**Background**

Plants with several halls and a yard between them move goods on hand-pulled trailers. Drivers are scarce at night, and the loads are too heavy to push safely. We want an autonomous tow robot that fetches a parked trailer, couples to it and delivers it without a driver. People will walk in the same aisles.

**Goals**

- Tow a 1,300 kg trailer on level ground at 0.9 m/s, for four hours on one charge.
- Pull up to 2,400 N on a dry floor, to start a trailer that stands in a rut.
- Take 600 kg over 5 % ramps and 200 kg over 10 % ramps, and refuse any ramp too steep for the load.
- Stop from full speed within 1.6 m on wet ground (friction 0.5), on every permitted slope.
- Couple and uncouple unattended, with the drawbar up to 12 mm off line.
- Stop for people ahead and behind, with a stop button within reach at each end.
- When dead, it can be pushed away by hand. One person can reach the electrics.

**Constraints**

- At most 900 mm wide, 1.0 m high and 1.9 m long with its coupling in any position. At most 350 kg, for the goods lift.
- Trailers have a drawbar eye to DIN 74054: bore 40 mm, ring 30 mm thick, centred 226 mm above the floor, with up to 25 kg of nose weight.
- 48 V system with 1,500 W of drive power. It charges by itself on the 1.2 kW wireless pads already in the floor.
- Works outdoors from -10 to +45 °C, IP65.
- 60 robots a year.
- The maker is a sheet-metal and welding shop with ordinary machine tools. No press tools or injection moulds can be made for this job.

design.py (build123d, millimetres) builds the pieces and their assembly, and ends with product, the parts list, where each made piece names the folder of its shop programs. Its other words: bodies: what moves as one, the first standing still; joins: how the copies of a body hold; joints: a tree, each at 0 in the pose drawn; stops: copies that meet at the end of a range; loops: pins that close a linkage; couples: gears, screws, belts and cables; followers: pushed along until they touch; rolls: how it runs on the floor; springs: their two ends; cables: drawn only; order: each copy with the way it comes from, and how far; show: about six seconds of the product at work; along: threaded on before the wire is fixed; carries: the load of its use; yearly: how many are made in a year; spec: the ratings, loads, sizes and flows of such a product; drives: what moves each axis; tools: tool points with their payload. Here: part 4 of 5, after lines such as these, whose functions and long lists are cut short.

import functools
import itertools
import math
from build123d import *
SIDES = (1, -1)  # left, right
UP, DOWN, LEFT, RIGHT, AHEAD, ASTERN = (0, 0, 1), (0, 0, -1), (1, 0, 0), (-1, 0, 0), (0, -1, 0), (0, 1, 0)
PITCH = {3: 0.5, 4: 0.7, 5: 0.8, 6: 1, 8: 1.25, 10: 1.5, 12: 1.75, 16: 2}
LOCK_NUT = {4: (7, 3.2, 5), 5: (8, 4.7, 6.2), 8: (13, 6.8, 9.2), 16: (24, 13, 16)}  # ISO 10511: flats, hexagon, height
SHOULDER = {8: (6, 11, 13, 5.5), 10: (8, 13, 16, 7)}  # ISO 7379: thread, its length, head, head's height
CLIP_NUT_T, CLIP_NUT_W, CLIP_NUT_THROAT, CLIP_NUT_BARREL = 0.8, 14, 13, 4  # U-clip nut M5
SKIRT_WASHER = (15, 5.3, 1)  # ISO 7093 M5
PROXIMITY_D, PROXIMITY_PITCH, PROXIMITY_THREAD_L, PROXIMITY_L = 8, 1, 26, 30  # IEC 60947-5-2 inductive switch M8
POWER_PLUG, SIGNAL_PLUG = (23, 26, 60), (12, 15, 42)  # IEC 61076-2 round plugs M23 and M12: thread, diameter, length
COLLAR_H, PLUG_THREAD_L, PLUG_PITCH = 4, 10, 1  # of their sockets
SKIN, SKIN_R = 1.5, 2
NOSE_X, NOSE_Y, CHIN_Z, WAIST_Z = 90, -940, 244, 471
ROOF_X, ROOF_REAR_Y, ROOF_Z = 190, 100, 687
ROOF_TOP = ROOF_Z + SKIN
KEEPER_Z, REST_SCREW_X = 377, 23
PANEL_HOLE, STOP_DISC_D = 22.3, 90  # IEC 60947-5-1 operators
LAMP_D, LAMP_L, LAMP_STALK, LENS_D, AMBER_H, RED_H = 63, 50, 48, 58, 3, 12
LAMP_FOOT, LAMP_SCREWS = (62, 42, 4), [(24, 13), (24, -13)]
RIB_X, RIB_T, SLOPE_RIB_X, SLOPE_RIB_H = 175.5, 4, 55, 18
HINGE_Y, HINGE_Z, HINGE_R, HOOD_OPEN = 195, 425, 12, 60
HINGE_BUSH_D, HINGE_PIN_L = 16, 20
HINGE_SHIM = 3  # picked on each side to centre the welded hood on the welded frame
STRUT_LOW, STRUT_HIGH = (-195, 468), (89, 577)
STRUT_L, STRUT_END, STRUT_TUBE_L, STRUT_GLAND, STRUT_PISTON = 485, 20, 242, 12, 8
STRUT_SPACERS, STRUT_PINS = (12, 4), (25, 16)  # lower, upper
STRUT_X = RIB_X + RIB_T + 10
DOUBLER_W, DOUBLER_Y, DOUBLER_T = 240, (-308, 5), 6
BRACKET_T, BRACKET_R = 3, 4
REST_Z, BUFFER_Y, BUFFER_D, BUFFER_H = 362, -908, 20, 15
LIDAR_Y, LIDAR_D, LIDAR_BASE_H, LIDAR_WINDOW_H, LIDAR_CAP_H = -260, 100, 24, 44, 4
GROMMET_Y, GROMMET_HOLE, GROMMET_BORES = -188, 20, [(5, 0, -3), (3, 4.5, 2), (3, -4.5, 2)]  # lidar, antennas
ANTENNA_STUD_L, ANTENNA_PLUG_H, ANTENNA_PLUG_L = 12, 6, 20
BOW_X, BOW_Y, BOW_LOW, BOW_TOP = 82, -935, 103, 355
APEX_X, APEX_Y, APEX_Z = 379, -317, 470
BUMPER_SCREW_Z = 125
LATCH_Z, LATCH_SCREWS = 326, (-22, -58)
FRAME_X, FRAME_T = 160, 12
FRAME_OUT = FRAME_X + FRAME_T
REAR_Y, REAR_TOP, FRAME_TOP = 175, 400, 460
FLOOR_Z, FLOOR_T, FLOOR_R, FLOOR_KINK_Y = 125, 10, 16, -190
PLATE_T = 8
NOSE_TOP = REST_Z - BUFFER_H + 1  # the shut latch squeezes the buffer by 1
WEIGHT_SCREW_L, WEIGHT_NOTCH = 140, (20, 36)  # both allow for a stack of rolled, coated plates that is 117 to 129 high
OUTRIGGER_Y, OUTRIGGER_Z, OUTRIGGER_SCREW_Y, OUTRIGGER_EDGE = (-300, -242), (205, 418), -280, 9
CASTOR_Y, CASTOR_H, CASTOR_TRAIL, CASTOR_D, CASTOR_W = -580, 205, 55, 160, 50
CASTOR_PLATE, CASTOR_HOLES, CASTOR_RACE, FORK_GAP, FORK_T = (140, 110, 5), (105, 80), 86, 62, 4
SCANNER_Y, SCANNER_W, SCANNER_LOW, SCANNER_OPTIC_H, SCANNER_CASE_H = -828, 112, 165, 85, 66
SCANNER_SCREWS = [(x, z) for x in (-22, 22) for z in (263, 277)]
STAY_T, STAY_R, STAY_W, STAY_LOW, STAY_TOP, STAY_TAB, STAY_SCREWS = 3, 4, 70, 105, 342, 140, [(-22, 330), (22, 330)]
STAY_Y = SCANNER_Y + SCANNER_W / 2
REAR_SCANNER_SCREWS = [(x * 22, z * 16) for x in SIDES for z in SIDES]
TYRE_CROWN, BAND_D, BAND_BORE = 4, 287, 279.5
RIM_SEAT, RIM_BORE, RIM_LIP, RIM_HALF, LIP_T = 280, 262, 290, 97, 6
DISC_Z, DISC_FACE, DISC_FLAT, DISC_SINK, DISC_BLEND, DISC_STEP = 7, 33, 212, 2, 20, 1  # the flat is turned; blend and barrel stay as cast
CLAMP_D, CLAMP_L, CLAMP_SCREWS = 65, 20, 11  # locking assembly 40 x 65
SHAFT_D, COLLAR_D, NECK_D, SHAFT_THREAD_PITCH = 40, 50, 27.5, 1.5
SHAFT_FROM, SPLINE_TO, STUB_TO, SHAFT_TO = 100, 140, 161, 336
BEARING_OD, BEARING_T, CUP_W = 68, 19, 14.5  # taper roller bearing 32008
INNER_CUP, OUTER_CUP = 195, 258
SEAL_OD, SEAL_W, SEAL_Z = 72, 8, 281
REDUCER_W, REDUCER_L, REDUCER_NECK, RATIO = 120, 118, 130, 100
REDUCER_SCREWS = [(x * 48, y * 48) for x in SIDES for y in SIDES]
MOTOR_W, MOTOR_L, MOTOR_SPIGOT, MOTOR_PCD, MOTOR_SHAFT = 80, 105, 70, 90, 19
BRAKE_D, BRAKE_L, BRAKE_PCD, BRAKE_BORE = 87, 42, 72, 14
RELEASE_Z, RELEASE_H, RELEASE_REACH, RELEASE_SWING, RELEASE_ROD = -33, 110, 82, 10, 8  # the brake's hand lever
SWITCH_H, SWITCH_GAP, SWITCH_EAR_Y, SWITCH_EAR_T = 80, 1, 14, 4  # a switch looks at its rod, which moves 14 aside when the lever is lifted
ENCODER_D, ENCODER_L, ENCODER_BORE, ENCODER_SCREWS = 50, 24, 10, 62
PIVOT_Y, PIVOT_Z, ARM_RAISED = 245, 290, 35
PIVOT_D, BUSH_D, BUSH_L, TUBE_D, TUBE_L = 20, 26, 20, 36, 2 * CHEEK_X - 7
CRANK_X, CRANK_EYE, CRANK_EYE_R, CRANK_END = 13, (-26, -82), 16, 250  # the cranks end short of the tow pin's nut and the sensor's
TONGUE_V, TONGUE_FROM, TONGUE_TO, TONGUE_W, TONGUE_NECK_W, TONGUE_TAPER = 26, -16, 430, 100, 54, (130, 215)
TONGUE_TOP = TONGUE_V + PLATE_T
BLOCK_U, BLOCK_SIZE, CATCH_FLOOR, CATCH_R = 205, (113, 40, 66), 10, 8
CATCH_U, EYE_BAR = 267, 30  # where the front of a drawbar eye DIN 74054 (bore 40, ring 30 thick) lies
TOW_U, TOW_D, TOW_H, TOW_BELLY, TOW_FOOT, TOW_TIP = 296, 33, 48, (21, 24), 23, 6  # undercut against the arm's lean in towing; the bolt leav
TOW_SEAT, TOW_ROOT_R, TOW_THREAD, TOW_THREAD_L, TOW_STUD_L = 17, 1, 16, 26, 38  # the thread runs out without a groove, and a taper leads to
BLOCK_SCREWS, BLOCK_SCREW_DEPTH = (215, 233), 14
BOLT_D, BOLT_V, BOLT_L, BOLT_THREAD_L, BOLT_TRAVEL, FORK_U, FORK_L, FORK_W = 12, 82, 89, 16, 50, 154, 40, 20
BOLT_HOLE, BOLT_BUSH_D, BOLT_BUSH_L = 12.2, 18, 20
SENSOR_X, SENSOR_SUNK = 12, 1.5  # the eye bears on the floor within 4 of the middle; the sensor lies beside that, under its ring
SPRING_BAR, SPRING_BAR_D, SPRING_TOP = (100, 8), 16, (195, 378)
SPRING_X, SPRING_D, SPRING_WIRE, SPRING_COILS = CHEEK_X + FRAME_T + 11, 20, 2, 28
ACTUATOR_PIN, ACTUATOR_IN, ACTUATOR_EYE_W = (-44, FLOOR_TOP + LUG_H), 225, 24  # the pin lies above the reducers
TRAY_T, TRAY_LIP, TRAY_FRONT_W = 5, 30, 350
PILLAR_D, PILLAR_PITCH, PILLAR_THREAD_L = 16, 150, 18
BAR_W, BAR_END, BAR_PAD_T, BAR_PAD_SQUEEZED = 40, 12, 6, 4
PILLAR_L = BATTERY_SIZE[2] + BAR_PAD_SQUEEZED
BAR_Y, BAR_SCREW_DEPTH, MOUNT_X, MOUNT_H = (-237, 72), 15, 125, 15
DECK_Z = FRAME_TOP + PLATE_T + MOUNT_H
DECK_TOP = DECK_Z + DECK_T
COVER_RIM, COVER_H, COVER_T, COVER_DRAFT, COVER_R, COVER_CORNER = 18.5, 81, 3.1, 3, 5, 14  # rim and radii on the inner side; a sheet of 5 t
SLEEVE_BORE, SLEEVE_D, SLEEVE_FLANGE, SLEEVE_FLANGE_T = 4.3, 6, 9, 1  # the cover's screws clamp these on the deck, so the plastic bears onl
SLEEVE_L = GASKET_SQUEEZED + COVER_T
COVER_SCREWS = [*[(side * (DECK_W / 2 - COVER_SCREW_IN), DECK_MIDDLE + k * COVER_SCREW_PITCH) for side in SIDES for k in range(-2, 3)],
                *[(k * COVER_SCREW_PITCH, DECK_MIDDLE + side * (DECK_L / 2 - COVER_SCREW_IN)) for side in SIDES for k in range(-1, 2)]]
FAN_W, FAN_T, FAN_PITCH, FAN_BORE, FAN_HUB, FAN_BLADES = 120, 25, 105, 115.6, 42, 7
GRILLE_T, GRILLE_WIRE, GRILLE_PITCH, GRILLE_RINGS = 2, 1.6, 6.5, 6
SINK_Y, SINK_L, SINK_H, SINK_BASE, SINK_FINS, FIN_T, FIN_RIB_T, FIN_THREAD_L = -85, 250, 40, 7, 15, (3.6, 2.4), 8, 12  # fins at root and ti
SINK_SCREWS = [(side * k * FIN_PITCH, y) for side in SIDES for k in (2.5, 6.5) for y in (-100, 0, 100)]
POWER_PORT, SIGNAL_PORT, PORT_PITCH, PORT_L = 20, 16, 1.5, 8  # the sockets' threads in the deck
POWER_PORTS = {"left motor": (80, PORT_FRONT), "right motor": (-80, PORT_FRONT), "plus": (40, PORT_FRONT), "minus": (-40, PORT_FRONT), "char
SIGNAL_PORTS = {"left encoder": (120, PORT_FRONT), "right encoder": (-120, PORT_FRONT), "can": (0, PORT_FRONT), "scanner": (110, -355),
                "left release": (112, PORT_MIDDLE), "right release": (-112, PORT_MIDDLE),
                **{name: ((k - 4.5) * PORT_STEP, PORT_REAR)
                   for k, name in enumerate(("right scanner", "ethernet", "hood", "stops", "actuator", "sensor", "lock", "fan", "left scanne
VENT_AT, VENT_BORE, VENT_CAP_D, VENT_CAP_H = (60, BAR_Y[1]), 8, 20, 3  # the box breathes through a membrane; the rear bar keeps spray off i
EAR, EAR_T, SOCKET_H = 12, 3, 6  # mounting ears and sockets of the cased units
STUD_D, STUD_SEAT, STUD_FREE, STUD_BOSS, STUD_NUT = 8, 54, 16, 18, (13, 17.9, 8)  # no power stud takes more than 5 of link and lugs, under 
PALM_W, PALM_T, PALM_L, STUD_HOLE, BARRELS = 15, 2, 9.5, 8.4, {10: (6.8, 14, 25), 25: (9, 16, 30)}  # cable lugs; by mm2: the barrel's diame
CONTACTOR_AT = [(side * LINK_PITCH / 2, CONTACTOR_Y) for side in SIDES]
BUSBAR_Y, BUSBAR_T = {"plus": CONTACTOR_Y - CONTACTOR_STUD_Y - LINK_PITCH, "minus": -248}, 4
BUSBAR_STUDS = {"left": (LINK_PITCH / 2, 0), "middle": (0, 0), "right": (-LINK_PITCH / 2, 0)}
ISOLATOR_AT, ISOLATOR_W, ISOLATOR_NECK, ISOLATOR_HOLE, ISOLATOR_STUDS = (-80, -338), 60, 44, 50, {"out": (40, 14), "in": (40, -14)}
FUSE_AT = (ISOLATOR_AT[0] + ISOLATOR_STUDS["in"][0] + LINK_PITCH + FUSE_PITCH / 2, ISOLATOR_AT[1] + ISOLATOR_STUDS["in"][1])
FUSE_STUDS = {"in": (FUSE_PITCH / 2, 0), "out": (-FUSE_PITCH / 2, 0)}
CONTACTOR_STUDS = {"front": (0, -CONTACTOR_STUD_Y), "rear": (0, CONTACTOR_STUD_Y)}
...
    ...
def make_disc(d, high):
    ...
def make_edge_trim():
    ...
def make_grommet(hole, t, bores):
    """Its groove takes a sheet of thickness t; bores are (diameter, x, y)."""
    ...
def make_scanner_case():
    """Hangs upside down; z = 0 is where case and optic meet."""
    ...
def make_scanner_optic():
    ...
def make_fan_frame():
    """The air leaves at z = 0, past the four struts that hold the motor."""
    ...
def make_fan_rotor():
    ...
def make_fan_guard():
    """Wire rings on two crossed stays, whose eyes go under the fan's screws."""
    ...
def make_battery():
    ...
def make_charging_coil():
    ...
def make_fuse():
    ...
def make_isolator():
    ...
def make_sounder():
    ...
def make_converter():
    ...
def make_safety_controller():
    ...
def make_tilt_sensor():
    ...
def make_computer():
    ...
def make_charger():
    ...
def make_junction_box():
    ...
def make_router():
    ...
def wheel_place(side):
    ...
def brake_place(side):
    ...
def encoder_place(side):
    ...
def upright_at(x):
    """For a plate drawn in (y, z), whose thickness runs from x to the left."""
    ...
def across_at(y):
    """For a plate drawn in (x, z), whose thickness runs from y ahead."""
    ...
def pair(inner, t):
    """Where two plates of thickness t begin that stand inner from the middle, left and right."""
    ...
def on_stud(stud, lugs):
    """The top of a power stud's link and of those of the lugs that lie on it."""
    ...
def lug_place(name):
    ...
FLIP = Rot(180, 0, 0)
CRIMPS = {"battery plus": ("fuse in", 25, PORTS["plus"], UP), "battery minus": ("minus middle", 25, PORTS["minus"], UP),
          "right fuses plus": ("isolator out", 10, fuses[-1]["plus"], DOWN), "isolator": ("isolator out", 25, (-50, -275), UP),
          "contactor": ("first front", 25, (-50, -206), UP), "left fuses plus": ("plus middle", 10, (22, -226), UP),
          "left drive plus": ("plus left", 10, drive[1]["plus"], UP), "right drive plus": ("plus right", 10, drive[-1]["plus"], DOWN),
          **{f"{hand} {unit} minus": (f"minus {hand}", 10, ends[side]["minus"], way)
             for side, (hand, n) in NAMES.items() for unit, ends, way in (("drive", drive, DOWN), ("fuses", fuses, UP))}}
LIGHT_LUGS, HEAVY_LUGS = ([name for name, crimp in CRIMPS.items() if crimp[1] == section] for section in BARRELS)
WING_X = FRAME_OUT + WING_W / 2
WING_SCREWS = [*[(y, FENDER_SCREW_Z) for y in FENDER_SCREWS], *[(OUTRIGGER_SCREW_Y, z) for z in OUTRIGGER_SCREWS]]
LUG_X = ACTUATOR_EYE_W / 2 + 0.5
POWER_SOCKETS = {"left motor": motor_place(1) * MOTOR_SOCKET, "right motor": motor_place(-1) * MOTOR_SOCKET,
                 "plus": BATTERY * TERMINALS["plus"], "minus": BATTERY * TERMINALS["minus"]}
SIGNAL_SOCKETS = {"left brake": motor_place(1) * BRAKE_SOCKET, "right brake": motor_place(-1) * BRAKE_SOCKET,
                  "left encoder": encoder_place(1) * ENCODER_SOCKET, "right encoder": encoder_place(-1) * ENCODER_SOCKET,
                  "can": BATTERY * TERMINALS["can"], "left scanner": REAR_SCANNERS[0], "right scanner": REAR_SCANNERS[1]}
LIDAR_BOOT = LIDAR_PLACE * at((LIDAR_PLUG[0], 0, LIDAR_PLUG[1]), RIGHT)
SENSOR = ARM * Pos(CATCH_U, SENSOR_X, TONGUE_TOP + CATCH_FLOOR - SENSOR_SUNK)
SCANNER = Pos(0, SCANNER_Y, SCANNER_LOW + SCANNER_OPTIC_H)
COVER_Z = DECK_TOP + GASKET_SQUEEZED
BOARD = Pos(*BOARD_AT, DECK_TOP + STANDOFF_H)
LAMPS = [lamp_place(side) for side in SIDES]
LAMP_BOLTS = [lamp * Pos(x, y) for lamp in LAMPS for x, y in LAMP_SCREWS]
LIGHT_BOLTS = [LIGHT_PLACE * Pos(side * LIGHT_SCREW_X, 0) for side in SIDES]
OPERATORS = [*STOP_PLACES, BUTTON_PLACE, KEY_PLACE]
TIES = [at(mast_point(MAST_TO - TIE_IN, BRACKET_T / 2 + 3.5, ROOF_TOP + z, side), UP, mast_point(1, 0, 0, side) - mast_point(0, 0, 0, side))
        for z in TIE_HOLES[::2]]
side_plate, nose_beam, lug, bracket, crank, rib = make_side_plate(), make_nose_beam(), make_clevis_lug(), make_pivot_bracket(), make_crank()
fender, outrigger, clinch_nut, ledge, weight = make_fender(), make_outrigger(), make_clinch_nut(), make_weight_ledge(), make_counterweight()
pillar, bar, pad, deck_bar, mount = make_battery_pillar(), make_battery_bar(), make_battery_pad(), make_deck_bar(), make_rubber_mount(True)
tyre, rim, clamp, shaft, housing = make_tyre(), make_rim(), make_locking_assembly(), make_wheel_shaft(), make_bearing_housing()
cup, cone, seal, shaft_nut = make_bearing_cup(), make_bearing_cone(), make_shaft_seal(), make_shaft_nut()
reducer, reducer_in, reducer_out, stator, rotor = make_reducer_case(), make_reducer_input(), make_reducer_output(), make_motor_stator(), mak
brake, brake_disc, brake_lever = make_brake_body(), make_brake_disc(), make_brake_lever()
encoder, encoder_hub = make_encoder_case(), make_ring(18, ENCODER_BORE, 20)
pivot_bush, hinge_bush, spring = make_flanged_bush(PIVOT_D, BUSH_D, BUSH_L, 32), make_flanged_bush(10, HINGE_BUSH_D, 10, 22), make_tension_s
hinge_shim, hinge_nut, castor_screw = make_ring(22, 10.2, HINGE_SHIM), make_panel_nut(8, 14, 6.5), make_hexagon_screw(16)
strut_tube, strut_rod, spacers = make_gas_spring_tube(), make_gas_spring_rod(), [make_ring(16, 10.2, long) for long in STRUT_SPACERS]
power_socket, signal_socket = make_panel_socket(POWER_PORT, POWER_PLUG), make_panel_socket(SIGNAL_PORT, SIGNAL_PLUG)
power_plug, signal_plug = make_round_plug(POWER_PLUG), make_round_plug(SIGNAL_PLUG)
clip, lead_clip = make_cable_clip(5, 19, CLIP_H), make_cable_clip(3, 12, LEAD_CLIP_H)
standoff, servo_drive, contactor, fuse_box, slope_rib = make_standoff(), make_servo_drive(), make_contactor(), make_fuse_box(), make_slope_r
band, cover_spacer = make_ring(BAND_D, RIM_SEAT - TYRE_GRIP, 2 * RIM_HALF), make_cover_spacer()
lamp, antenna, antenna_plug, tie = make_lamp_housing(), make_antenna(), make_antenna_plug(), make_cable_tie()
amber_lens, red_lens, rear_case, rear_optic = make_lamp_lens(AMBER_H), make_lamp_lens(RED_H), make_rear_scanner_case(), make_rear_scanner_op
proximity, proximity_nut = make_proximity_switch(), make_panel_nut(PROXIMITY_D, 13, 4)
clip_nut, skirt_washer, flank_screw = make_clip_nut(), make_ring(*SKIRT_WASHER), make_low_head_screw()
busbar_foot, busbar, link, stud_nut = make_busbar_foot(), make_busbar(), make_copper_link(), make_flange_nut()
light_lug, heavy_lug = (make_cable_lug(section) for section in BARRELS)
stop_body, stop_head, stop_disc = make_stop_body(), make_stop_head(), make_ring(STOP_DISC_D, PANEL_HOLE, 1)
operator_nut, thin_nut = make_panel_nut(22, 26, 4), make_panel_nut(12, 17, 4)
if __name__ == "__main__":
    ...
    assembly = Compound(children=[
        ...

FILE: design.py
        *[place * outrigger for place in (Pos(WING_X, 0, 0), Pos(-WING_X, 0, sum(OUTRIGGER_Z)) * Rot(0, 180, 0))],  # Outrigger
        *[at((side * (FRAME_OUT + BRACKET_T), y, z), (side, 0, 0)) * clinch_nut for side in SIDES for y, z in WING_SCREWS],  # Inner clinch nut
        *[at((side * APEX_X, y, z), (side, 0, 0), (0, side, 0)) * clip_nut for side in SIDES for y, z in skirt_screws()],  # Clip nut
        *[at((side * FRAME_X, y, z), (-side, 0, 0)) * make_cap_screw(5, 20) for side in SIDES for y, z in WING_SCREWS],  # Wing screw

        *[axle(side, FRAME_X) * reducer for side in SIDES],  # Reducer case
        *[axle(side, FRAME_X) * reducer_out for side in SIDES],  # Reducer output
        *[motor_place(side) * reducer_in for side in SIDES],  # Reducer input
        *[motor_place(side) * stator for side in SIDES],  # Motor stator
        *[motor_place(side) * rotor for side in SIDES],  # Motor rotor
        *[motor_place(side) * Pos(x, y, -8) * FLIP * make_cap_screw(5, 20) for side in SIDES for x, y in MOTOR_HOLES],  # Motor screw
        *[brake_place(side) * brake for side in SIDES],  # Brake body
        *[brake_place(side) * brake_disc for side in SIDES],  # Brake disc
        *[brake_place(side) * brake_lever for side in SIDES],  # Brake lever
        *[brake_place(side) * RELEASE_SWITCH * proximity for side in SIDES],  # Release switch
        *[brake_place(side) * at((SWITCH_H, SWITCH_EAR_Y + SWITCH_EAR_T, RELEASE_Z), (0, 1, 0)) * proximity_nut for side in SIDES],  # Switch nut
        *[encoder_place(side) * Pos(x, y) * FLIP * make_cap_screw(4, 50) for side in SIDES for x, y in BRAKE_HOLES],  # Brake screw
        *[encoder_place(side) * encoder for side in SIDES],  # Encoder case
        *[encoder_place(side) * Pos(0, 0, -0.5) * FLIP * encoder_hub for side in SIDES],  # Encoder hub
        *[encoder_place(side) * Pos(0, s * ENCODER_SCREWS / 2, -2) * FLIP * make_cap_screw(3, 8) for side in SIDES for s in SIDES],  # Encoder screw
        *[axle(side, FRAME_OUT) * Pos(x, y) * make_cap_screw(6, 25) for side in SIDES for x, y in REDUCER_SCREWS],  # Reducer screw
        *[axle(side) * housing for side in SIDES],  # Bearing housing
        *[axle(side, FLANGE_TO) * Pos(x, y) * make_cap_screw(8, 40) for side in SIDES for x, y in DRIVE_HOLES],  # Drive screw
        *[axle(side, OUTER_CUP) * cup for side in SIDES],  # Bearing cup
        *[axle(side, INNER_CUP) * FLIP * cup for side in SIDES],  # Bearing cup
        *[axle(side, OUTER_CUP) * cone for side in SIDES],  # Bearing cone
        *[axle(side, INNER_CUP) * FLIP * cone for side in SIDES],  # Bearing cone
        *[axle(side, SEAL_Z) * seal for side in SIDES],  # Shaft seal
        *[axle(side) * shaft for side in SIDES],  # Wheel shaft
        *[axle(side, INNER_CUP - BEARING_T) * FLIP * shaft_nut for side in SIDES],  # Shaft nut
        *[wheel_place(side) * rim for side in SIDES],  # Rim
        *[wheel_place(side) * Pos(0, 0, -RIM_HALF) * band for side in SIDES],  # Tyre band
        *[wheel_place(side) * tyre for side in SIDES],  # Tyre
        *[wheel_place(side) * Pos(0, 0, DISC_FACE - CLAMP_L) * clamp for side in SIDES],  # Locking assembly

        CASTOR * make_castor_plate(),  # Castor plate-1
        CASTOR * make_castor_seal(),  # Castor seal-1
        CASTOR * make_castor_fork(),  # Castor fork-1
        at((0, CASTOR_Y + CASTOR_TRAIL, CASTOR_D / 2), LEFT) * make_castor_wheel(),  # Castor wheel-1
        *[CASTOR * Pos(x * CASTOR_HOLES[0] / 2, y * CASTOR_HOLES[1] / 2, -CASTOR_PLATE[2]) * FLIP * castor_screw for x in SIDES for y in SIDES],  # Castor screw
        Pos() * make_scanner_stay(),  # Scanner stay-1
        at((0, BOW_Y + STAY_T, BUMPER_SCREW_Z), ASTERN) * clinch_nut,  # Bumper clinch nut-1
        *[at((x, STAY_Y, z), AHEAD) * clinch_nut for x, z in STAY_SCREWS],  # Stay clinch nut
        *[at((x, STAY_Y + STAY_T + PLATE_T, z), ASTERN) * make_cap_screw(5, 14) for x, z in STAY_SCREWS],  # Stay screw
        SCANNER * make_scanner_case(),  # Scanner case-1
        SCANNER * make_scanner_optic(),  # Scanner optic-1
        *[at((x, STAY_Y + STAY_T + PLATE_T, z), ASTERN) * make_cap_screw(5, 20) for x, z in SCANNER_SCREWS],  # Scanner screw
        *[place * rear_case for place in REAR_SCANNERS],  # Rear scanner case
        *[place * rear_optic for place in REAR_SCANNERS],  # Rear scanner optic
        *[place * Pos(x, y, FRAME_T) * make_cap_screw(5, 20) for place in REAR_SCANNERS for x, y in REAR_SCANNER_SCREWS],  # Rear scanner screw

        ARM * Pos(0, 0, TONGUE_V) * make_tongue(),  # Tongue-1
        *[ARM_SIDE * Pos(0, 0, x) * crank for x in pair(CRANK_X, PLATE_T)],  # Crank
        ARM_SIDE * make_pivot_tube(),  # Pivot tube-1
        ARM_SIDE * Pos(*SPRING_BAR) * make_spring_bar(),  # Spring bar-1
        *[at((side * TUBE_L / 2, PIVOT_Y, PIVOT_Z), (side, 0, 0)) * pivot_bush for side in SIDES],  # Pivot bush
        ARM_SIDE * make_pivot_pin(),  # Pivot pin-1
        ARM_SIDE * Pos(0, 0, PIN_HALF) * make_lock_nut(PIN_THREAD),  # Pivot nut-1
        ARM * Pos(0, 0, TONGUE_TOP) * make_catch_block(),  # Catch block-1
        *[ARM * Pos(u, 0, TONGUE_V) * FLIP * make_cap_screw(8, 20) for u in BLOCK_SCREWS],  # Block screw
        ARM * Pos(TOW_U, 0, TONGUE_TOP + CATCH_FLOOR) * make_tow_pin(),  # Tow pin-1
        ARM * Pos(TOW_U, 0, TONGUE_V) * FLIP * make_lock_nut(TOW_THREAD),  # Tow nut-1
        ARM * at((BLOCK_U, 0, BOLT_V), RIGHT) * make_flanged_bush(BOLT_D + 0.05, BOLT_BUSH_D, BOLT_BUSH_L, 24),  # Bolt bush-1
        SENSOR * proximity,  # Drawbar sensor-1
        ARM * Pos(CATCH_U, SENSOR_X, TONGUE_V) * FLIP * proximity_nut,  # Sensor nut-1
        ARM * Pos(FORK_U + FORK_L, 0, BOLT_V) * Rot(0, 90, 0) * make_lock_bolt(),  # Lock bolt-1
        ARM_SIDE * Pos(FORK_U, BOLT_V) * make_fork_head(),  # Fork head-1
        LOCK * make_lock_housing(),  # Lock housing-1
        LOCK * Pos(LOCK_OUT, 0) * make_lock_rod(),  # Lock rod-1
        ARM_SIDE * Pos(FORK_U, BOLT_V, FORK_W / 2) * make_fork_pin(),  # Fork pin-1
        ARM_SIDE * Pos(FORK_U, BOLT_V, FORK_W / 2) * make_fork_clip(),  # Fork clip-1
        ACTUATOR * make_actuator_housing(),  # Actuator housing-1
        ACTUATOR * Pos(ACTUATOR_OUT, 0) * make_actuator_rod(),  # Actuator rod-1
        at((LUG_X + PLATE_T, *ACTUATOR_PIN), LEFT) * make_shoulder_screw(10, 40),  # Actuator pin-1
        at((CRANK_X + PLATE_T, *CRANK_PIN), LEFT) * make_shoulder_screw(10, 40),  # Actuator pin-2
        at((CRANK_X + PLATE_T, *LOCK_PIN), LEFT) * make_shoulder_screw(10, 40),  # Actuator pin-3
        *[at((-x, *pin), RIGHT) * make_lock_nut(8) for x, pin in ((CRANK_X + PLATE_T, LOCK_PIN), (LUG_X + PLATE_T, ACTUATOR_PIN), (CRANK_X + PLATE_T, CRANK_PIN))],  # Pin nut
        *[between(SPRING_TOP, on_arm(*SPRING_BAR), side * SPRING_X) * spring for side in SIDES],  # Tension spring
        *[at((side * (PIN_HALF + 16), *anchor), (side, 0, 0)) * make_shoulder_screw(8, 16) for side in SIDES for anchor in (SPRING_TOP, on_arm(*SPRING_BAR))],  # Spring anchor

        Pos(0, COIL_Y, FLOOR_Z) * make_charging_coil(),  # Charging coil-1
        *[at((x, COIL_Y + y, FLOOR_Z - COIL_H + 10), DOWN) * make_cap_screw(6, 20) for x, y in COIL_HOLES],  # Coil screw
        CHARGER * make_charger(),  # Charger-1
        *[place * make_cap_screw(4, 10) for place in screws_of(CHARGER, CHARGER_SIZE)],  # Charger screw
        SOUNDER * make_sounder(),  # Sounder-1
        *[SOUNDER * Pos(side * SOUNDER_SCREWS / 2, 0, EAR_T) * make_cap_screw(4, 10) for side in SIDES],  # Sounder screw
        BATTERY * Pos(0, 0, -TRAY_T) * make_battery_tray(),  # Battery tray-1
        *[BATTERY * Pos(x, y) * pillar for x, y in PILLARS],  # Battery pillar
        *[BATTERY * at((x, y, z), way) * make_cap_screw(8, 20) for z, way in ((-TRAY_T, DOWN), (PILLAR_L + PLATE_T, UP)) for x, y in PILLARS],  # Pillar screw
        BATTERY * make_battery(),  # Battery-1
        *[BATTERY * Pos(0, side * PILLAR_PITCH / 2, PILLAR_L) * bar for side in SIDES],  # Battery bar
        *[BATTERY * Pos(0, side * PILLAR_PITCH / 2, PILLAR_L - BAR_PAD_T) * pad for side in SIDES],  # Battery pad
        *[place * power_plug for place in POWER_SOCKETS.values()],  # Power plug
        *[place * signal_plug for place in SIGNAL_SOCKETS.values()],  # Signal plug
        *[Pos(0, y, FRAME_TOP) * deck_bar for y in BAR_Y],  # Deck bar
        *[Pos(side * (FRAME_X + FRAME_T / 2), y, FRAME_TOP + PLATE_T) * make_cap_screw(6, 20) for y in BAR_Y for side in SIDES],  # Bar screw
        *[Pos(x, y, FRAME_TOP + PLATE_T) * mount for x, y in MOUNTS],  # Rubber mount
        Pos(0, 0, DECK_Z) * make_deck_plate(),  # Deck plate-1
        *[Pos(x, y, DECK_TOP) * make_cap_screw(6, 12) for x, y in MOUNTS],  # Mount screw
        *[PORT_PLACES[name] * power_socket for name in POWER_PORTS],  # Power socket
        *[PORT_PLACES[name] * signal_socket for name in SIGNAL_PORTS],  # Signal socket
        at((*VENT_AT, DECK_Z), DOWN) * make_vent_plug(),  # Vent plug-1
        *[PORT_PLACES[name] * power_plug for name in POWER_PORTS],  # Deck power plug
        *[PORT_PLACES[name] * signal_plug for name in SIGNAL_PORTS],  # Deck signal plug
        SINK * make_heat_sink(),  # Heat sink-1
        *[SINK * Pos(x, y, SINK_BASE) * make_cap_screw(4, 12) for x, y in SINK_SCREWS],  # Sink screw
        FAN * make_fan_frame(),  # Fan frame-1
        FAN * make_fan_rotor(),  # Fan rotor-1
        FAN * Pos(0, 0, FAN_T) * make_fan_guard(),  # Fan guard-1
        *[FAN * Pos(x, y, FAN_T + GRILLE_T) * make_cap_screw(4, 35) for x, y in FAN_HOLES],  # Fan screw
        *[place * servo_drive for place in DRIVES],  # Servo drive
        *[Pos(x, y, DECK_TOP) * contactor for x, y in CONTACTOR_AT],  # Contactor
        Pos(*FUSE_AT, DECK_TOP) * make_fuse(),  # Main fuse-1
        *[place * fuse_box for place in FUSE_BOXES],  # Fuse box
        Pos(*ISOLATOR_AT, DECK_TOP) * make_isolator(),  # Isolator-1
        *[Pos(0, y, DECK_TOP) * busbar_foot for y in BUSBAR_Y.values()],  # Busbar foot
        *[Pos(0, y, DECK_TOP + STUD_SEAT) * busbar for y in BUSBAR_Y.values()],  # Busbar
        *[at((STUDS[a] + STUDS[b]) / 2, UP, STUDS[b] - STUDS[a]) * link for a, b in LINKS],  # Copper link
        *[lug_place(name) * light_lug for name in LIGHT_LUGS],  # Cable lug
        *[lug_place(name) * heavy_lug for name in HEAVY_LUGS],  # Heavy cable lug
        *[Pos(on_stud(stud, CRIMPS)) * stud_nut for stud in STUDS],  # Stud nut
        CONVERTER * make_converter(),  # Converter-1
        SAFETY * make_safety_controller(),  # Safety controller-1
        TILT * make_tilt_sensor(),  # Tilt sensor-1
        COMPUTER * make_computer(),  # Computer-1
        *[place * make_cap_screw(4, 8) for place in DECK_SCREWS],  # Deck screw
        *[Pos(x, y, DECK_TOP) * standoff for x, y in STANDOFFS],  # Standoff
        BOARD * make_io_board(),  # IO board-1
        *[Pos(x, y, DECK_TOP + STANDOFF_H + BOARD_T) * make_cap_screw(3, 6) for x, y in STANDOFFS],  # Board screw
        Pos(0, 0, DECK_TOP) * make_deck_gasket(),  # Deck gasket-1
        Pos(0, 0, COVER_Z) * make_deck_cover(),  # Deck cover-1
        *[Pos(x, y, DECK_TOP) * cover_spacer for x, y in COVER_SCREWS],  # Cover spacer
        Pos(*ISOLATOR_AT, COVER_Z + COVER_H - COVER_T) * make_grommet(ISOLATOR_HOLE, COVER_T, [(ISOLATOR_NECK - 1, 0, 0)]),  # Isolator grommet-1
        *[Pos(x, y, DECK_TOP + SLEEVE_L + SLEEVE_FLANGE_T) * make_cap_screw(4, 12) for x, y in COVER_SCREWS],  # Cover screw

        Pos() * make_skirt_front_left(),  # Skirt front left-1
        Pos() * make_skirt_front_right(),  # Skirt front right-1
        Pos() * make_skirt_rear_left(),  # Skirt rear left-1
        Pos() * make_skirt_rear_right(),  # Skirt rear right-1
        across_at(BOW_Y) * make_bumper_band(),  # Bumper band-1
        across_at(BOW_Y) * make_latch_panel(),  # Latch panel-1
        *[at((side * (APEX_X + SKIN), *skirt_screws()[0]), (side, 0, 0)) * skirt_washer for side in SIDES],  # Skirt washer
        *[at((side * (APEX_X + SKIN + SKIRT_WASHER[2]), *skirt_screws()[0]), (side, 0, 0)) * make_button_screw(5, 12) for side in SIDES],  # Skirt screw
        *[at((side * (APEX_X + SKIN), y, z), (side, 0, 0)) * flank_screw for side in SIDES for y, z in skirt_screws()[1:]],  # Flank screw
        at((0, BOW_Y - SKIN, BUMPER_SCREW_Z), AHEAD) * make_button_screw(5, 12),  # Skirt screw-3
        LATCH * make_latch_base(),  # Latch base-1
        LATCH * make_latch_lever(),  # Latch lever-1
        LATCH * make_latch_bail(),  # Latch bail-1
        *[LATCH * Pos(x, 0, 2) * make_button_screw(4, 10) for x in LATCH_SCREWS],  # Latch screw
        Pos(0, BUFFER_Y, NOSE_TOP) * make_rubber_mount(False),  # Hood buffer-1

        Pos() * make_hood_spine(),  # Hood spine-1
        Pos() * make_hood_cheek_left(),  # Hood cheek left-1
        Pos() * make_hood_cheek_right(),  # Hood cheek right-1
        Pos() * make_hood_flank_left(),  # Hood flank left-1
        Pos() * make_hood_flank_right(),  # Hood flank right-1
        *[upright_at(x) * rib for x in pair(RIB_X, RIB_T)],  # Hood rib
        *[upright_at(x) * slope_rib for x in pair(SLOPE_RIB_X, RIB_T)],  # Slope rib
        Pos(0, 0, ROOF_Z - DOUBLER_T) * make_roof_doubler(),  # Roof doubler-1
        *[at((side * FRAME_X, HINGE_Y, HINGE_Z), (-side, 0, 0)) * hinge_bush for side in SIDES],  # Hinge bush
        *[at((side * RIB_X, HINGE_Y, HINGE_Z), (-side, 0, 0)) * hinge_shim for side in SIDES],  # Hinge shim
        *[at((side * (RIB_X + RIB_T), HINGE_Y, HINGE_Z), (side, 0, 0)) * hinge_nut for side in SIDES],  # Hinge nut
        *[at((side * (RIB_X - HINGE_PIN_L), HINGE_Y, HINGE_Z), (-side, 0, 0)) * make_shoulder_screw(10, HINGE_PIN_L) for side in SIDES],  # Hinge screw
        *[between(STRUT_LOW, STRUT_HIGH, side * STRUT_X) * strut_rod for side in SIDES],  # Gas spring rod
        *[between(STRUT_HIGH, STRUT_LOW, side * STRUT_X) * strut_tube for side in SIDES],  # Gas spring tube
        *[at((side * FRAME_OUT, *STRUT_LOW), (side, 0, 0)) * spacers[0] for side in SIDES],  # Lower strut spacer
        *[at((side * (RIB_X + RIB_T), *STRUT_HIGH), (side, 0, 0)) * spacers[1] for side in SIDES],  # Upper strut spacer
        *[at((side * (FRAME_OUT + STRUT_PINS[0]), *STRUT_LOW), (side, 0, 0)) * make_shoulder_screw(10, STRUT_PINS[0]) for side in SIDES],  # Lower strut pin
        *[at((side * (RIB_X + RIB_T + STRUT_PINS[1]), *STRUT_HIGH), (side, 0, 0)) * make_shoulder_screw(10, STRUT_PINS[1]) for side in SIDES],  # Upper strut pin
        *[at((side * RIB_X, *STRUT_HIGH), (-side, 0, 0)) * make_lock_nut(8) for side in SIDES],  # Strut nut
        Pos(0, NOSE_Y, REST_Z) * make_hood_rest(),  # Hood rest-1
        LATCH * make_latch_keeper(),  # Latch keeper-1
        *[at((x, NOSE_Y - SKIN - (0 if x else 2), KEEPER_Z), AHEAD) * make_button_screw(4, 12) for x in (REST_SCREW_X, -REST_SCREW_X, 0)],  # Keeper screw
        *[at((x, NOSE_Y + BRACKET_T, KEEPER_Z), ASTERN) * make_lock_nut(4) for x in (REST_SCREW_X, -REST_SCREW_X, 0)],  # Keeper nut
        *[place * stop_disc for place in STOP_PLACES],  # Stop disc
        *[place * Pos(0, 0, 1) * stop_body for place in STOP_PLACES],  # Stop button body
        *[place * Pos(0, 0, 1) * stop_head for place in STOP_PLACES],  # Stop button head
        BUTTON_PLACE * make_push_button(),  # Start button-1
        BUTTON_PLACE * make_button_cap(),  # Start button cap-1
        KEY_PLACE * make_key_switch(),  # Key switch-1
        *[place * Pos(0, 0, -SKIN) * FLIP * operator_nut for place in OPERATORS],  # Operator nut
        *[place * lamp for place in LAMPS],  # Lamp housing
        *[place * LAMP_AXIS * Pos(0, 0, LAMP_L / 2) * amber_lens for place in LAMPS],  # Amber lens
        *[place * LAMP_AXIS * FLIP * Pos(0, 0, LAMP_L / 2) * red_lens for place in LAMPS],  # Red lens
        *[place * LAMP_PIVOT * make_button_screw(4, 8) for place in LAMPS],  # Aiming screw
        *[place * Pos(0, 0, LAMP_FOOT[2]) * make_button_screw(4, 12) for place in LAMP_BOLTS],  # Lamp screw
        *[place * Pos(0, 0, -SKIN) * FLIP * make_lock_nut(4) for place in LAMP_BOLTS],  # Lamp nut
        LIGHT_PLACE * make_work_light(),  # Work light-1
        *[place * Pos(0, 0, 3) * make_button_screw(4, 12) for place in LIGHT_BOLTS],  # Light screw
        *[place * Pos(0, 0, -SKIN) * FLIP * make_lock_nut(4) for place in LIGHT_BOLTS],  # Light nut
        Pos(0, LIDAR_Y, ROOF_TOP) * make_lidar_plate(),  # Lidar plate-1
        LIDAR_PLACE * make_lidar_base(),  # Lidar base-1
        LIDAR_PLACE * Pos(0, 0, LIDAR_BASE_H) * make_disc(LIDAR_D - 4, LIDAR_WINDOW_H),  # Lidar window-1
        LIDAR_PLACE * Pos(0, 0, LIDAR_BASE_H + LIDAR_WINDOW_H) * make_disc(LIDAR_D - 2, LIDAR_CAP_H),  # Lidar cap-1
        LIDAR_BOOT * make_lidar_boot(),  # Lidar boot-1
        at((0, LIDAR_Y, ROOF_TOP + 0.3), DOWN) * make_countersunk_screw(6, 20),  # Lidar screw-1
        *[at((x, LIDAR_Y + y, ROOF_Z - DOUBLER_T), DOWN) * make_cap_screw(5, 16) for x, y in LIDAR_SCREWS],  # Lidar plate screw
        Pos(0, GROMMET_Y, ROOF_Z) * make_grommet(GROMMET_HOLE, SKIN, GROMMET_BORES),  # Roof grommet-1
        Pos() * make_mast_upright_left(),  # Mast upright left-1
        Pos() * make_mast_upright_right(),  # Mast upright right-1
        *[Pos(point) * Pos(0, 0, BRACKET_T) * make_button_screw(5, 10) for point in FOOT_SCREWS],  # Mast screw
        GUARD * make_guard_plate(),  # Guard plate-1
        GUARD * make_edge_trim(),  # Edge trim-1
        *[GUARD * Pos(point) * Pos(0, 0, BRACKET_T) * make_button_screw(5, 14) for point in GUARD_SCREWS],  # Guard screw
        *[GUARD * Pos(point) * Pos(0, 0, -BRACKET_T) * FLIP * make_lock_nut(5) for point in GUARD_SCREWS],  # Guard nut
        *[place * antenna for place in ANTENNA_PLACES],  # Antenna
        *[place * Pos(0, 0, -BRACKET_T) * FLIP * thin_nut for place in ANTENNA_PLACES],  # Antenna nut
        *[place * antenna_plug for place in ANTENNA_PLUGS],  # Antenna plug
        *[place * lead_clip for place in LEAD_CLIPS],  # Lead clip
        *[place * tie for place in TIES],  # Cable tie
        JUNCTION * make_junction_box(),  # Junction box-1
        ROUTER * make_router(),  # Router-1
        *[place * make_cap_screw(4, 8) for place in ROOF_SCREWS],  # Roof screw
    ])


# ======== Product

def made(name, material, finish):
    return {name: {"folder": name.lower().replace(" ", "_"), "material": material, "finish": finish}}


def bought(name, what, finish=None, grams=None, material=None, **more):
    return {name: {key: value for key, value in dict(bought=what, finish=finish, grams=grams, material=material, **more).items() if value}}


def thread(male, d, start, end, pitch=None):
    return {"male": male, "d": d, "pitch": pitch or PITCH[d], "from": list(start), "to": list(end)}


def socket_thread(place, plug, male=True):
    return thread(male, plug[0], *[(place * Pos(0, 0, COLLAR_H + z)).position for z in (0, PLUG_THREAD_L)], PLUG_PITCH)


def stud_threads(studs, seat=STUD_SEAT):
    return [thread(True, STUD_D, (x, y, seat), (x, y, seat + STUD_FREE)) for x, y in studs.values()]


def shoulder_screw(name, d, length):
    size, long = SHOULDER[d][:2]
    return bought(name, f"shoulder screw {d} x {length}, M{size}, ISO 7379, stainless", "stainless steel", round(d * d * (length + 22) * 0.0062),
                  "stainless steel 304", threads=[thread(True, size, (0, 0, -length), (0, 0, -length - long))])


def copies(name, count, first=1):
    return [f"{name}-{k}" for k in range(first, first + count)]


def share(name, count, side):
    """The copies on one side, of a piece that has that many on each."""
    return copies(name, count, 1 if side > 0 else count + 1)


def put(names, way=None, travel=30, **more):
    names = [names] if isinstance(names, str) else list(names)
    return {"put": names, **({"from": [round(v, 5) for v in Vector(way)], "travel": travel} if way else {}), **more}


def out_of(place):
    return place.z_axis.direction


STEEL, STAINLESS, SHEET_ALU, ALU = "mild steel S235", "stainless steel 304", "aluminium 5052-H32", "aluminium 6061-T6"
IRON, COPPER, HARD_STEEL, SHAFT_STEEL, FOAM = "ductile iron", "copper", "steel C45", "alloy steel 42CrMo4", "foam"
PIN_STEEL, PROFILE_ALU, ABS = "stainless steel 420", "aluminium 6063-T6", "ABS V0"
BLUE, GREY, BLACK, FRAME_GREY, SILVER = "#0d47b5 paint", "#85878c paint", "#1b1b1d paint", "#2e3033 paint", "#c9cacc paint"
MOTOR = "brushless servo motor 48 V 750 W, 80 mm frame, 1.7 N m, 4200 rpm, with rear shaft, IP65"
REDUCER = "right-angle planetary reducer 100:1, size 120, clamp hub 19, splined hollow shaft JIS D 2001 35 x 12 x 2.5, 320 N m peak"
BRAKE = "spring-applied brake 4 N m, 24 V 20 W, bore 14, with latching hand release and an ear for its monitoring switch"
ENCODER = "hollow-shaft absolute safety encoder, two channels, 17 bit, 5 V, bore 10 with clamp ring"
BEARING = "taper roller bearing 32008, 40 x 68 x 19"
TYRE_UNIT = f"solid rubber press-on tyre 410 x 200 on a steel band with a bore of {BAND_BORE}, turf tread"
CASTOR_UNIT = "heavy swivel castor, top plate 140 x 110, 160 x 50 elastic rubber, sealed double ball race, foot guard, 350 kg"
ACTUATOR_UNIT = ("electric linear actuator 48 V 3.5 A with its own soft-start driver, 3000 N, 20 mm/s, stroke 100, 225 shut, self-locking, "
                 "with hand override, end switches and potentiometer, IP66")
LOCK_UNIT = ("miniature electric linear actuator 48 V 0.3 A with its own driver, 150 N, 20 mm/s, stroke 50, 108 shut, self-locking, "
             "with end switches and potentiometer, IP66")
GAS_SPRING = f"gas spring 8/18 with eyes for 10 mm pins, stroke 200, length {STRUT_L}, 250 N, with a damped end stop for a pull of 1500 N"
BUSBAR_UNIT = "insulated busbar with three studs M8, 150 A"
FORK_BOLT_UNIT = "folding spring bolt ES 10 x 20 for fork heads DIN 71752, with its clip, stainless"
LATCH_UNIT = "lockable toggle latch 115 x 36, sprung wire bail, stainless, 1600 N"
STOP_UNIT = "emergency stop button 22 mm, 40 mm head, twist release, 2 NC, IP67"
BUTTON_UNIT = "panel push button 22 mm, momentary, lit 24 V, IP67"
LAMP_UNIT = "double-faced LED indicator lamp 24 V 3 W, amber and red, on a foot"
LIDAR_UNIT = "3D lidar, 16 lines, 360 degrees, 24 V 8 W, Ethernet, IP67"
SCANNER_UNIT = "outdoor safety laser scanner, 275 degrees, switched fields, 24 V 7 W, IP67"
REAR_SCANNER_UNIT = "small outdoor safety laser scanner, 270 degrees, switched fields, with distance data, 24 V 4 W, IP67"
FAN_UNIT = "axial fan 120 x 120 x 25, 24 V 5 W, 135 m3/h, IP68"
# These screws clamp less than their own diameter, or lie beside ABS, so they are bought with a dry polyamide patch fused all round the thread.
PATCH = "stainless A2, with locking patch DIN 267-28"
LOCKED_SCREWS = ("Strip screw", "Encoder screw", "Castor screw", "Charger screw", "Sounder screw", "Pillar screw", "Deck screw", "Board screw", "Cover screw",
                 "Skirt screw", "Latch screw", "Mast screw", "Roof screw")
OPERATOR_THREAD = [thread(True, 22, (0, 0, -0.5), (0, 0, -16), 1.5)]

pieces = {}

for entry in [
    *[made(name, STEEL, FRAME_GREY)
      for name in ("Floor plate", "Side plate", "Front plate", "Rear plate", "Nose beam", "Castor pad", "Nose angle", "Scanner bulkhead", "Clevis lug",
                   "Pivot bracket", "Weight ledge", "Fender", "Outrigger", "Scanner stay", "Battery tray", "Battery bar", "Deck bar", "Counterweight")],
    *[made(name, STAINLESS, BLUE)
      for name in ("Hood spine", "Hood cheek left", "Hood cheek right", "Hood flank left", "Hood flank right", "Hood rib", "Slope rib", "Roof doubler")],
    *[made(name, STAINLESS, GREY) for name in ("Skirt front left", "Skirt front right", "Skirt rear left", "Skirt rear right", "Bumper band", "Latch panel")],
    *[made(name, STAINLESS, "stainless steel")
      for name in ("Service strip", "Hood rest", "Tongue", "Crank", "Pivot tube", "Spring bar", "Pivot pin", "Catch block", "Lock bolt")],
    *[made(name, SHEET_ALU, BLACK) for name in ("Mast upright left", "Mast upright right", "Guard plate")],
    made("Rim", IRON, SILVER), made("Copper link", COPPER, "tin"),
    made("Bearing housing", HARD_STEEL, "zinc steel"), made("Wheel shaft", SHAFT_STEEL, "ground steel"), made("Lidar plate", ALU, "black anodised"),
    made("Deck plate", ALU, "aluminium"), made("Deck cover", ABS, "light grey plastic"), made("Deck gasket", FOAM, "black foam"),
    made("Battery pad", FOAM, "black foam"), made("IO board", "FR4", "green"), made("Heat sink", PROFILE_ALU, "aluminium"),
    made("Battery pillar", STEEL, "zinc steel"), made("Tow pin", PIN_STEEL, "stainless steel"),

    bought("Reducer case", REDUCER, "aluminium", 6200, "aluminium and steel", threads=[*[thread(False, 8, (x, y, 0), (x, y, -18)) for x, y in DRIVE_HOLES],
           *[thread(False, 6, (x, y, 0), (x, y, -16)) for x, y in REDUCER_SCREWS],
           *[thread(False, 5, (REDUCER_NECK, y, x - REDUCER_L / 2), (REDUCER_NECK - 15, y, x - REDUCER_L / 2)) for x, y in MOTOR_HOLES]]),
    bought("Reducer output", REDUCER, "steel", 1600, "steel"), bought("Reducer input", REDUCER, "steel", 450, "steel"),
    bought("Motor stator", MOTOR, BLACK, 2200, "aluminium and steel",
           threads=[*[thread(False, 4, (x, y, -MOTOR_L), (x, y, 11 - MOTOR_L)) for x, y in BRAKE_HOLES], socket_thread(MOTOR_SOCKET, POWER_PLUG),
                    socket_thread(BRAKE_SOCKET, SIGNAL_PLUG)]),
    bought("Motor rotor", MOTOR, "steel", 900, "steel"),
    bought("Brake body", BRAKE, "zinc steel", 1110, "steel",
           threads=[*[thread(False, 3, (0, s * ENCODER_SCREWS / 2, -BRAKE_L), (0, s * ENCODER_SCREWS / 2, 8 - BRAKE_L)) for s in SIDES],
                    thread(False, PROXIMITY_D, *[(SWITCH_H, SWITCH_EAR_Y + y, RELEASE_Z) for y in (SWITCH_EAR_T, 0)], PROXIMITY_PITCH)]),
    bought("Brake disc", BRAKE, "dark grey", 80, "steel"), bought("Brake lever", BRAKE, "red paint", 120, "steel"),
    bought("Encoder case", ENCODER, "aluminium", 130, "aluminium", threads=[socket_thread(ENCODER_SOCKET, SIGNAL_PLUG)]),
    bought("Encoder hub", ENCODER, "steel", 25, "steel"),
    bought("Bearing cup", BEARING, "ground steel", 89, "bearing steel 100Cr6"), bought("Bearing cone", BEARING, "ground steel", 181, "bearing steel 100Cr6"),
    bought("Shaft seal", "rotary shaft seal 50 x 72 x 8, type AS, nbr", "black rubber", 37, "rubber NBR"),
    bought("Shaft nut", "self-locking bearing nut KM8, M40 x 1.5", "steel", 85, "steel",
           threads=[thread(False, SHAFT_D, (0, 0, 0), (0, 0, 9), SHAFT_THREAD_PITCH)]),
    bought("Tyre", TYRE_UNIT, "#2b2b2c rubber", 13000, "rubber NR"), bought("Tyre band", TYRE_UNIT, "#2b2b2c paint", 4900, STEEL),
    bought("Locking assembly", "keyless taper clamp set 40 x 65 x 20, 11 screws M6, 920 N m, 46000 N", "steel", 300, "steel"),
    bought("Castor plate", CASTOR_UNIT, "zinc steel", 950, "zinc steel"), bought("Castor seal", CASTOR_UNIT, "#b01828 plastic", 15, "PA6"),
    bought("Castor fork", CASTOR_UNIT, "zinc steel", 1200, "zinc steel"), bought("Castor wheel", CASTOR_UNIT, "black rubber", 1300, "rubber"),
    bought("Scanner case", SCANNER_UNIT, BLACK, 850, "aluminium",
           threads=[thread(False, 5, (x, SCANNER_W / 2, z - SCANNER.position.Z), (x, SCANNER_W / 2 - 12, z - SCANNER.position.Z)) for x, z in SCANNER_SCREWS]),
    bought("Scanner optic", SCANNER_UNIT, "#060607 plastic", 300, "PC"),
    bought("Rear scanner case", REAR_SCANNER_UNIT, BLACK, 400, "aluminium",
           threads=[*[thread(False, 5, (x, y, 0), (x, y, -10)) for x, y in REAR_SCANNER_SCREWS], socket_thread(Pos(), SIGNAL_PLUG)]),
    bought("Rear scanner optic", REAR_SCANNER_UNIT, "#060607 plastic", 120, "PC"),
    bought("Pivot bush", "flanged sintered bush 20 x 26 x 20, flange 32 x 3", "bronze", 34, "sintered bronze"),
    bought("Hinge bush", "flanged sintered bush 10 x 16 x 10, flange 22 x 3", "bronze", 12, "sintered bronze"),
    bought("Bolt bush", "flanged sintered bush 12 x 18 x 20, flange 24 x 3, oil-filled", "bronze", 23, "sintered bronze"),
    bought("Hinge shim", f"shim washer 10.2 x 22 x {HINGE_SHIM}, acetal", "white plastic", 1.3, "acetal (POM)"),
    bought("Hinge nut", "hexagon weld nut DIN 929 M8, stainless", BLUE, 6, STAINLESS, threads=[thread(False, 8, (0, 0, 0), (0, 0, 6.5))]),
    bought("Fork pin", FORK_BOLT_UNIT, "stainless steel", 14, STAINLESS),
    bought("Fork clip", FORK_BOLT_UNIT, "stainless steel", 3, "stainless spring steel 301", flexible=True),
    bought("Lock housing", LOCK_UNIT, "aluminium", 170, "aluminium"), bought("Lock rod", LOCK_UNIT, "chrome", 60, "steel C45"),
    bought("Actuator housing", ACTUATOR_UNIT, "aluminium", 1500, "aluminium"), bought("Actuator rod", ACTUATOR_UNIT, "chrome", 400, "steel C45"),
    bought("Fork head", "fork head DIN 71752 G 10 x 20, M10, stainless", "stainless steel", 75, STAINLESS,
           threads=[thread(False, 10, (FORK_L, 0, 0), (20, 0, 0))]),
    bought("Tension spring", "tension spring 2 x 20, 28 coils, free length 96, 0.86 N/mm, with loops, stainless", "stainless steel", 42,
           "stainless spring steel 301"),
    *[bought(name, f"inductive proximity sensor M8 x 1, {reach}, 24 V, PNP, flush, IP68", "nickel", 10, "brass",
             threads=[thread(True, PROXIMITY_D, (0, 0, 0), (0, 0, -PROXIMITY_THREAD_L), PROXIMITY_PITCH)])
      for name, reach in (("Drawbar sensor", "4 mm reach"), ("Release switch", "2 mm reach, fail-safe with two outputs"))],
    *[bought(name, "hex lock nut M8x1, 13 across flats, 4 high", "nickel", 3, "brass", threads=[thread(False, PROXIMITY_D, (0, 0, 0), (0, 0, 4), PROXIMITY_PITCH)])
      for name in ("Sensor nut", "Switch nut")],
    bought("Antenna nut", "hex lock nut M12x1, 17 across flats, 4 high", "nickel", 4, "brass", threads=[thread(False, 12, (0, 0, 0), (0, 0, 4), 1)]),
    bought("Gas spring tube", GAS_SPRING, "black paint", 158, STEEL), bought("Gas spring rod", GAS_SPRING, "chrome", 115, "steel C45"),
    *[bought(name, f"spacer sleeve 10.2 x 16 x {long}, stainless", "stainless steel", round(0.8 * long), STAINLESS)
      for name, long in zip(("Lower strut spacer", "Upper strut spacer"), STRUT_SPACERS)],
    *[bought(name, LATCH_UNIT, "stainless steel", grams, STAINLESS) for name, grams in (("Latch base", 28), ("Latch lever", 70), ("Latch bail", 14))],
    bought("Latch keeper", "catch plate for toggle latch, 29 wide, stainless, 1600 N", "stainless steel", 15, STAINLESS),
    bought("Hood buffer", "rubber buffer 20 x 15, stud M6 x 8", "black rubber", 12, "rubber", threads=[thread(True, 6, (0, 0, 0), (0, 0, -8))]),
    bought("Rubber mount", "rubber buffer mount 20 x 15 M6, stud 8 mm and tapped hole", "black rubber", 18, "rubber",
           threads=[thread(True, 6, (0, 0, 0), (0, 0, -8)), thread(False, 6, (0, 0, BUFFER_H), (0, 0, BUFFER_H - 7))]),

    bought("Battery", "lithium-ion battery 48 V 60 Ah, 2900 Wh, 4 kW, with protection, thermistors, CAN, key input and touch-proof sockets, IP65",
           "#3a3d42 paint", 24000, "aluminium", threads=[socket_thread(place, plug_of(name)) for name, place in TERMINALS.items()]),
    bought("Charging coil", "inductive charging receiver coil 1.2 kW, 250 mm, IP65", "#2aa7c4 plastic", 2300, "PA6-GF30"),
    bought("Charger", "inductive charging receiver electronics 48 V 22 A, fused, IP65", "aluminium", 700, "aluminium"),
    bought("Servo drive", "servo drive 48 V, 20 A, 50 A peak, CANopen, safe stop 1, inrush limiter, 24 V input for its logic and brake output", "aluminium",
           380, "aluminium"),
    bought("Contactor", "sealed DC contactor 100 A, coil 24 V 6 W, with mirror contact", "black plastic", 200, "PBT-GF30 V0",
           threads=stud_threads(CONTACTOR_STUDS)),
    bought("Main fuse", "bolt-down fuse 100 A 58 V in its holder", "black plastic", 90, "PBT-GF30 V0", threads=stud_threads(FUSE_STUDS)),
    bought("Fuse box", "blade fuse box 58 V, two ways to 30 A, with minus bar and fuses", "black plastic", 40, "PBT-GF30 V0"),
    bought("Fan frame", FAN_UNIT, "black plastic", 120, "PBT-GF30 V0"), bought("Fan rotor", FAN_UNIT, "black plastic", 60, "PBT-GF30 V0"),
    bought("Fan guard", "wire finger guard for a 120 mm fan, stainless", "stainless steel", 55, STAINLESS),
    bought("Isolator", "battery isolator switch 48 V 200 A, with key", "red plastic", 220, "PBT-GF30 V0", threads=stud_threads(ISOLATOR_STUDS)),
    bought("Busbar foot", BUSBAR_UNIT, "black plastic", 45, "PBT-GF30 V0"), bought("Busbar", BUSBAR_UNIT, "tin", 60, "brass", threads=stud_threads(BUSBAR_STUDS, 0)),
    *[bought(name, f"tubular cable lug {section} mm2, M8, tinned, with heat-shrink sleeve", "tin", grams, COPPER)
      for name, section, grams in zip(("Cable lug", "Heavy cable lug"), BARRELS, (5, 9))],
    bought("Stud nut", "serrated flange nut M8, class 8, zinc plated, DIN 6923", "zinc steel", 8, "steel",
           threads=[thread(False, STUD_D, (0, 0, 0), (0, 0, STUD_NUT[2]))]),
    bought("Tilt sensor", "safety inclination sensor 24 V 1 W, two channels, gyro-compensated, 0.1 degree", "yellow plastic", 60, "PBT-GF30 V0"),
    bought("Converter", "DC/DC converter 48 V to 24 V, 300 W, fused", "aluminium", 420, "aluminium"),
    bought("Safety controller", "safety controller 24 V 3 W, two channels, with speed monitoring", "yellow plastic", 250, "PC-ABS V0"),
    bought("Computer", "fanless computer 24 V 30 W, with inertial sensor, CAN and Ethernet", "black anodised aluminium", 650, "aluminium"),
    bought("Router", "Wi-Fi and LTE router with Ethernet switch and a powered port, 24 V 5 W, IP67", "aluminium", 200, "aluminium"),
    bought("Junction box", "sensor junction box, ten M12 sockets, 24 V 4 A, IP67", "black plastic", 180, "PBT-GF30 V0"),
    bought("Sounder", "warning sounder 24 V 2 W, 95 dB, IP67", "black plastic", 50, "ABS"),
    *[entry for kind, d, plug, what, grams in (("Power", POWER_PORT, POWER_PLUG, "M23, touch-proof, coded, to 100 A", (45, 80)),
                                               ("Signal", SIGNAL_PORT, SIGNAL_PLUG, "M12, coded, to 12 A", (16, 18))) for entry in (
        bought(f"{kind} socket", f"round panel socket {what}, with O-ring and mounting thread {d} x {PORT_PITCH}, IP67", "nickel", grams[0], "brass",
               threads=[thread(True, d, (0, 0, 0), (0, 0, -PORT_L), PORT_PITCH), socket_thread(Pos(), plug)]),
        *[bought(name, f"round cable plug {what}, IP67", "black plastic", grams[1], "PA6", threads=[socket_thread(Pos(), plug, False)])
          for name in (f"{kind} plug", f"Deck {kind.lower()} plug")])],
    bought("Vent plug", f"membrane vent plug M{SIGNAL_PORT} x {PORT_PITCH}, ePTFE, with O-ring, 2 l/min at 70 mbar, IP68", "black plastic", 4, "PA6",
           threads=[thread(True, SIGNAL_PORT, (0, 0, 0), (0, 0, -PORT_L), PORT_PITCH)]),
    bought("Lead clip", "bonded snap-in cable clip for 3 mm, base 12 x 12, nylon", "black plastic", 0.5, "PA6"),
    bought("Sill clip", "bonded snap-in cable clip for 10 mm, base 16 x 16, nylon", "black plastic", 2, "PA6"),
    bought("Cable clip", "bonded snap-in cable clip for 5 mm, base 19 x 19, nylon", "black plastic", 1.5, "PA6"),
    bought("Standoff", f"brass spacer bolt M3 x 10, with a stud of {STANDOFF_STUD}", "brass", 2, "brass",
           threads=[thread(True, 3, (0, 0, 0), (0, 0, -STANDOFF_STUD)), thread(False, 3, (0, 0, STANDOFF_H), (0, 0, STANDOFF_H - 7))]),
    bought("Stop disc", f"yellow backing disc {STOP_DISC_D} mm for a 22 mm emergency stop", "#f0c018 plastic", 8, "PVC"),
    bought("Stop button body", STOP_UNIT, "chrome", 60, "zinc", threads=OPERATOR_THREAD), bought("Stop button head", STOP_UNIT, "#e03020 plastic", 14, "PA6"),
    bought("Start button", BUTTON_UNIT, "stainless steel", 45, STAINLESS, threads=OPERATOR_THREAD),
    bought("Start button cap", BUTTON_UNIT, "#1466b8 plastic", 2, "PC"),
    bought("Key switch", "panel key switch 22 mm, 2 positions, maintained, IP67, with key", "chrome", 75, "zinc", threads=OPERATOR_THREAD),
    bought("Operator nut", "hex lock nut M22x1.5, 26 across flats, 4 high", "nickel", 6, "brass", threads=[thread(False, 22, (0, 0, 0), (0, 0, 4), 1.5)]),
    bought("Lamp housing", LAMP_UNIT, "black plastic", 130, "ASA", threads=[thread(False, 4, *[(LAMP_PIVOT * Pos(0, 0, z)).position for z in (0, -10)])]),
    bought("Amber lens", LAMP_UNIT, "#f08a10 plastic", 18, "PC"), bought("Red lens", LAMP_UNIT, "#d02818 plastic", 22, "PC"),
    bought("Work light", "LED work light 24 V 9 W, white, IP67", "white plastic", 110, "PC"),
    bought("Lidar base", LIDAR_UNIT, "aluminium", 480, "aluminium", threads=[thread(False, 6, (0, 0, 0), (0, 0, 11))]),
    bought("Lidar window", LIDAR_UNIT, "#060607 plastic", 300, "PC"), bought("Lidar cap", LIDAR_UNIT, "aluminium", 50, "aluminium"),
    bought("Lidar boot", LIDAR_UNIT, "black plastic", 1, "PVC"),
    bought("Antenna", "fin antenna for LTE, Wi-Fi and GNSS, stud M12 x 1, IP67", "#2a2a2c plastic", 90, "ASA",
           threads=[thread(True, 12, (0, 0, 0), (0, 0, -ANTENNA_STUD_L), 1), thread(False, 6, (0, 0, -ANTENNA_STUD_L), (0, 0, 6 - ANTENNA_STUD_L), 0.7)]),
    bought("Antenna plug", "right-angle coaxial plug, IP67", "nickel", 6, "brass", threads=[thread(True, 6, (0, 0, 0), (0, 0, -5), 0.7)]),
    bought("Edge trim", "clip-on edge trim 8 x 9 with a steel core, for 3 mm sheet, 1 m", "black rubber", 60, "rubber EPDM"),
    bought("Cable tie", "cable tie 2.5 x 100, black, weatherproof", "black plastic", 0.3, "PA6", flexible=True),
    bought("Roof grommet", "slit EPDM cable grommet for three cables, 5, 3 and 3 mm, groove 20 x 1.5", "black rubber", 2, "rubber EPDM"),
    bought("Isolator grommet", f"EPDM grommet, bore 43, groove {ISOLATOR_HOLE} x 3", "black rubber", 7, "rubber EPDM"),
    bought("Cover spacer", f"flanged spacer sleeve {SLEEVE_BORE} x {SLEEVE_D} x {SLEEVE_L:g}, flange {SLEEVE_FLANGE} x {SLEEVE_FLANGE_T}, stainless",
           "stainless steel", 0.9, STAINLESS),

    *[bought(name, f"{size} {PATCH}" if name in LOCKED_SCREWS else size, "stainless steel") for size, names in {
        "ISO4762 M3x6": ["Board screw"], "ISO4762 M3x8": ["Encoder screw"], "ISO4762 M4x8": ["Deck screw", "Roof screw"],
        "ISO4762 M4x10": ["Charger screw", "Sounder screw"],
        "ISO4762 M4x12": ["Sink screw", "Cover screw"], "ISO4762 M4x35": ["Fan screw"], "ISO4762 M4x50": ["Brake screw"],
        "ISO4762 M5x10": ["Strip screw"], "ISO4762 M5x14": ["Stay screw"], "ISO4762 M5x16": ["Lidar plate screw"],
        "ISO4762 M5x20": ["Wing screw", "Motor screw", "Scanner screw", "Rear scanner screw"],
        "ISO4762 M6x12": ["Mount screw"], "ISO4762 M6x20": ["Coil screw", "Bar screw"], "ISO4762 M6x25": ["Reducer screw"],
        "ISO4762 M8x20": ["Block screw", "Pillar screw"], "ISO4762 M8x40": ["Drive screw"], f"ISO4762 M10x{WEIGHT_SCREW_L}": ["Weight screw"],
        "ISO7380 M4x8": ["Aiming screw"], "ISO7380 M4x10": ["Latch screw"], "ISO7380 M4x12": ["Keeper screw", "Light screw", "Lamp screw"],
        "ISO7380 M5x10": ["Mast screw"], "ISO7380 M5x12": ["Skirt screw"],
        "ISO7380 M5x14": ["Guard screw"], "ISO10642 M6x20": ["Lidar screw"], "ISO4017 M10x16": ["Castor screw"],
        "CLINCH M5": ["Inner clinch nut", "Bumper clinch nut", "Stay clinch nut"],
        "ISO10511 M4": ["Keeper nut", "Lamp nut", "Light nut"], "ISO7040 M5": ["Guard nut"], "ISO7040 M8": ["Pin nut", "Strut nut"]}.items()
      for name in names],
    bought("Flank screw", f"ultra-low head socket screw M5 x 12, head 9 x 1.5, {PATCH}", "stainless steel", 2, STAINLESS,
           threads=[thread(True, 5, (0, 0, 0), (0, 0, -12))]),
    bought("Skirt washer", "large washer ISO 7093 M5, 15 x 1, stainless", "stainless steel", 1.2, STAINLESS),
    bought("Clip nut", "U-clip nut M5 with a threaded barrel, for sheet of 3 mm, throat 13, stainless", "stainless steel", 4, "stainless spring steel 301",
           threads=[thread(False, 5, *[(0, 0, -BRACKET_T - CLIP_NUT_T - z) for z in (0, CLIP_NUT_T + CLIP_NUT_BARREL)])]),
    *[bought(name, f"nylon-insert lock nut M{d}, stainless", "stainless steel", 33, STAINLESS, threads=[thread(False, d, (0, 0, 0), (0, 0, LOCK_NUT[d][1]))])
      for name, d in (("Pivot nut", PIN_THREAD), ("Tow nut", TOW_THREAD))],
    shoulder_screw("Actuator pin", 10, 40), shoulder_screw("Hinge screw", 10, HINGE_PIN_L),
    shoulder_screw("Spring anchor", 8, 16), shoulder_screw("Lower strut pin", 10, STRUT_PINS[0]), shoulder_screw("Upper strut pin", 10, STRUT_PINS[1]),
]:
    pieces.update(entry)
pieces["Wheel shaft"]["threads"] = [thread(True, SHAFT_D, (0, 0, STUB_TO), (0, 0, THREAD_TO), SHAFT_THREAD_PITCH)]
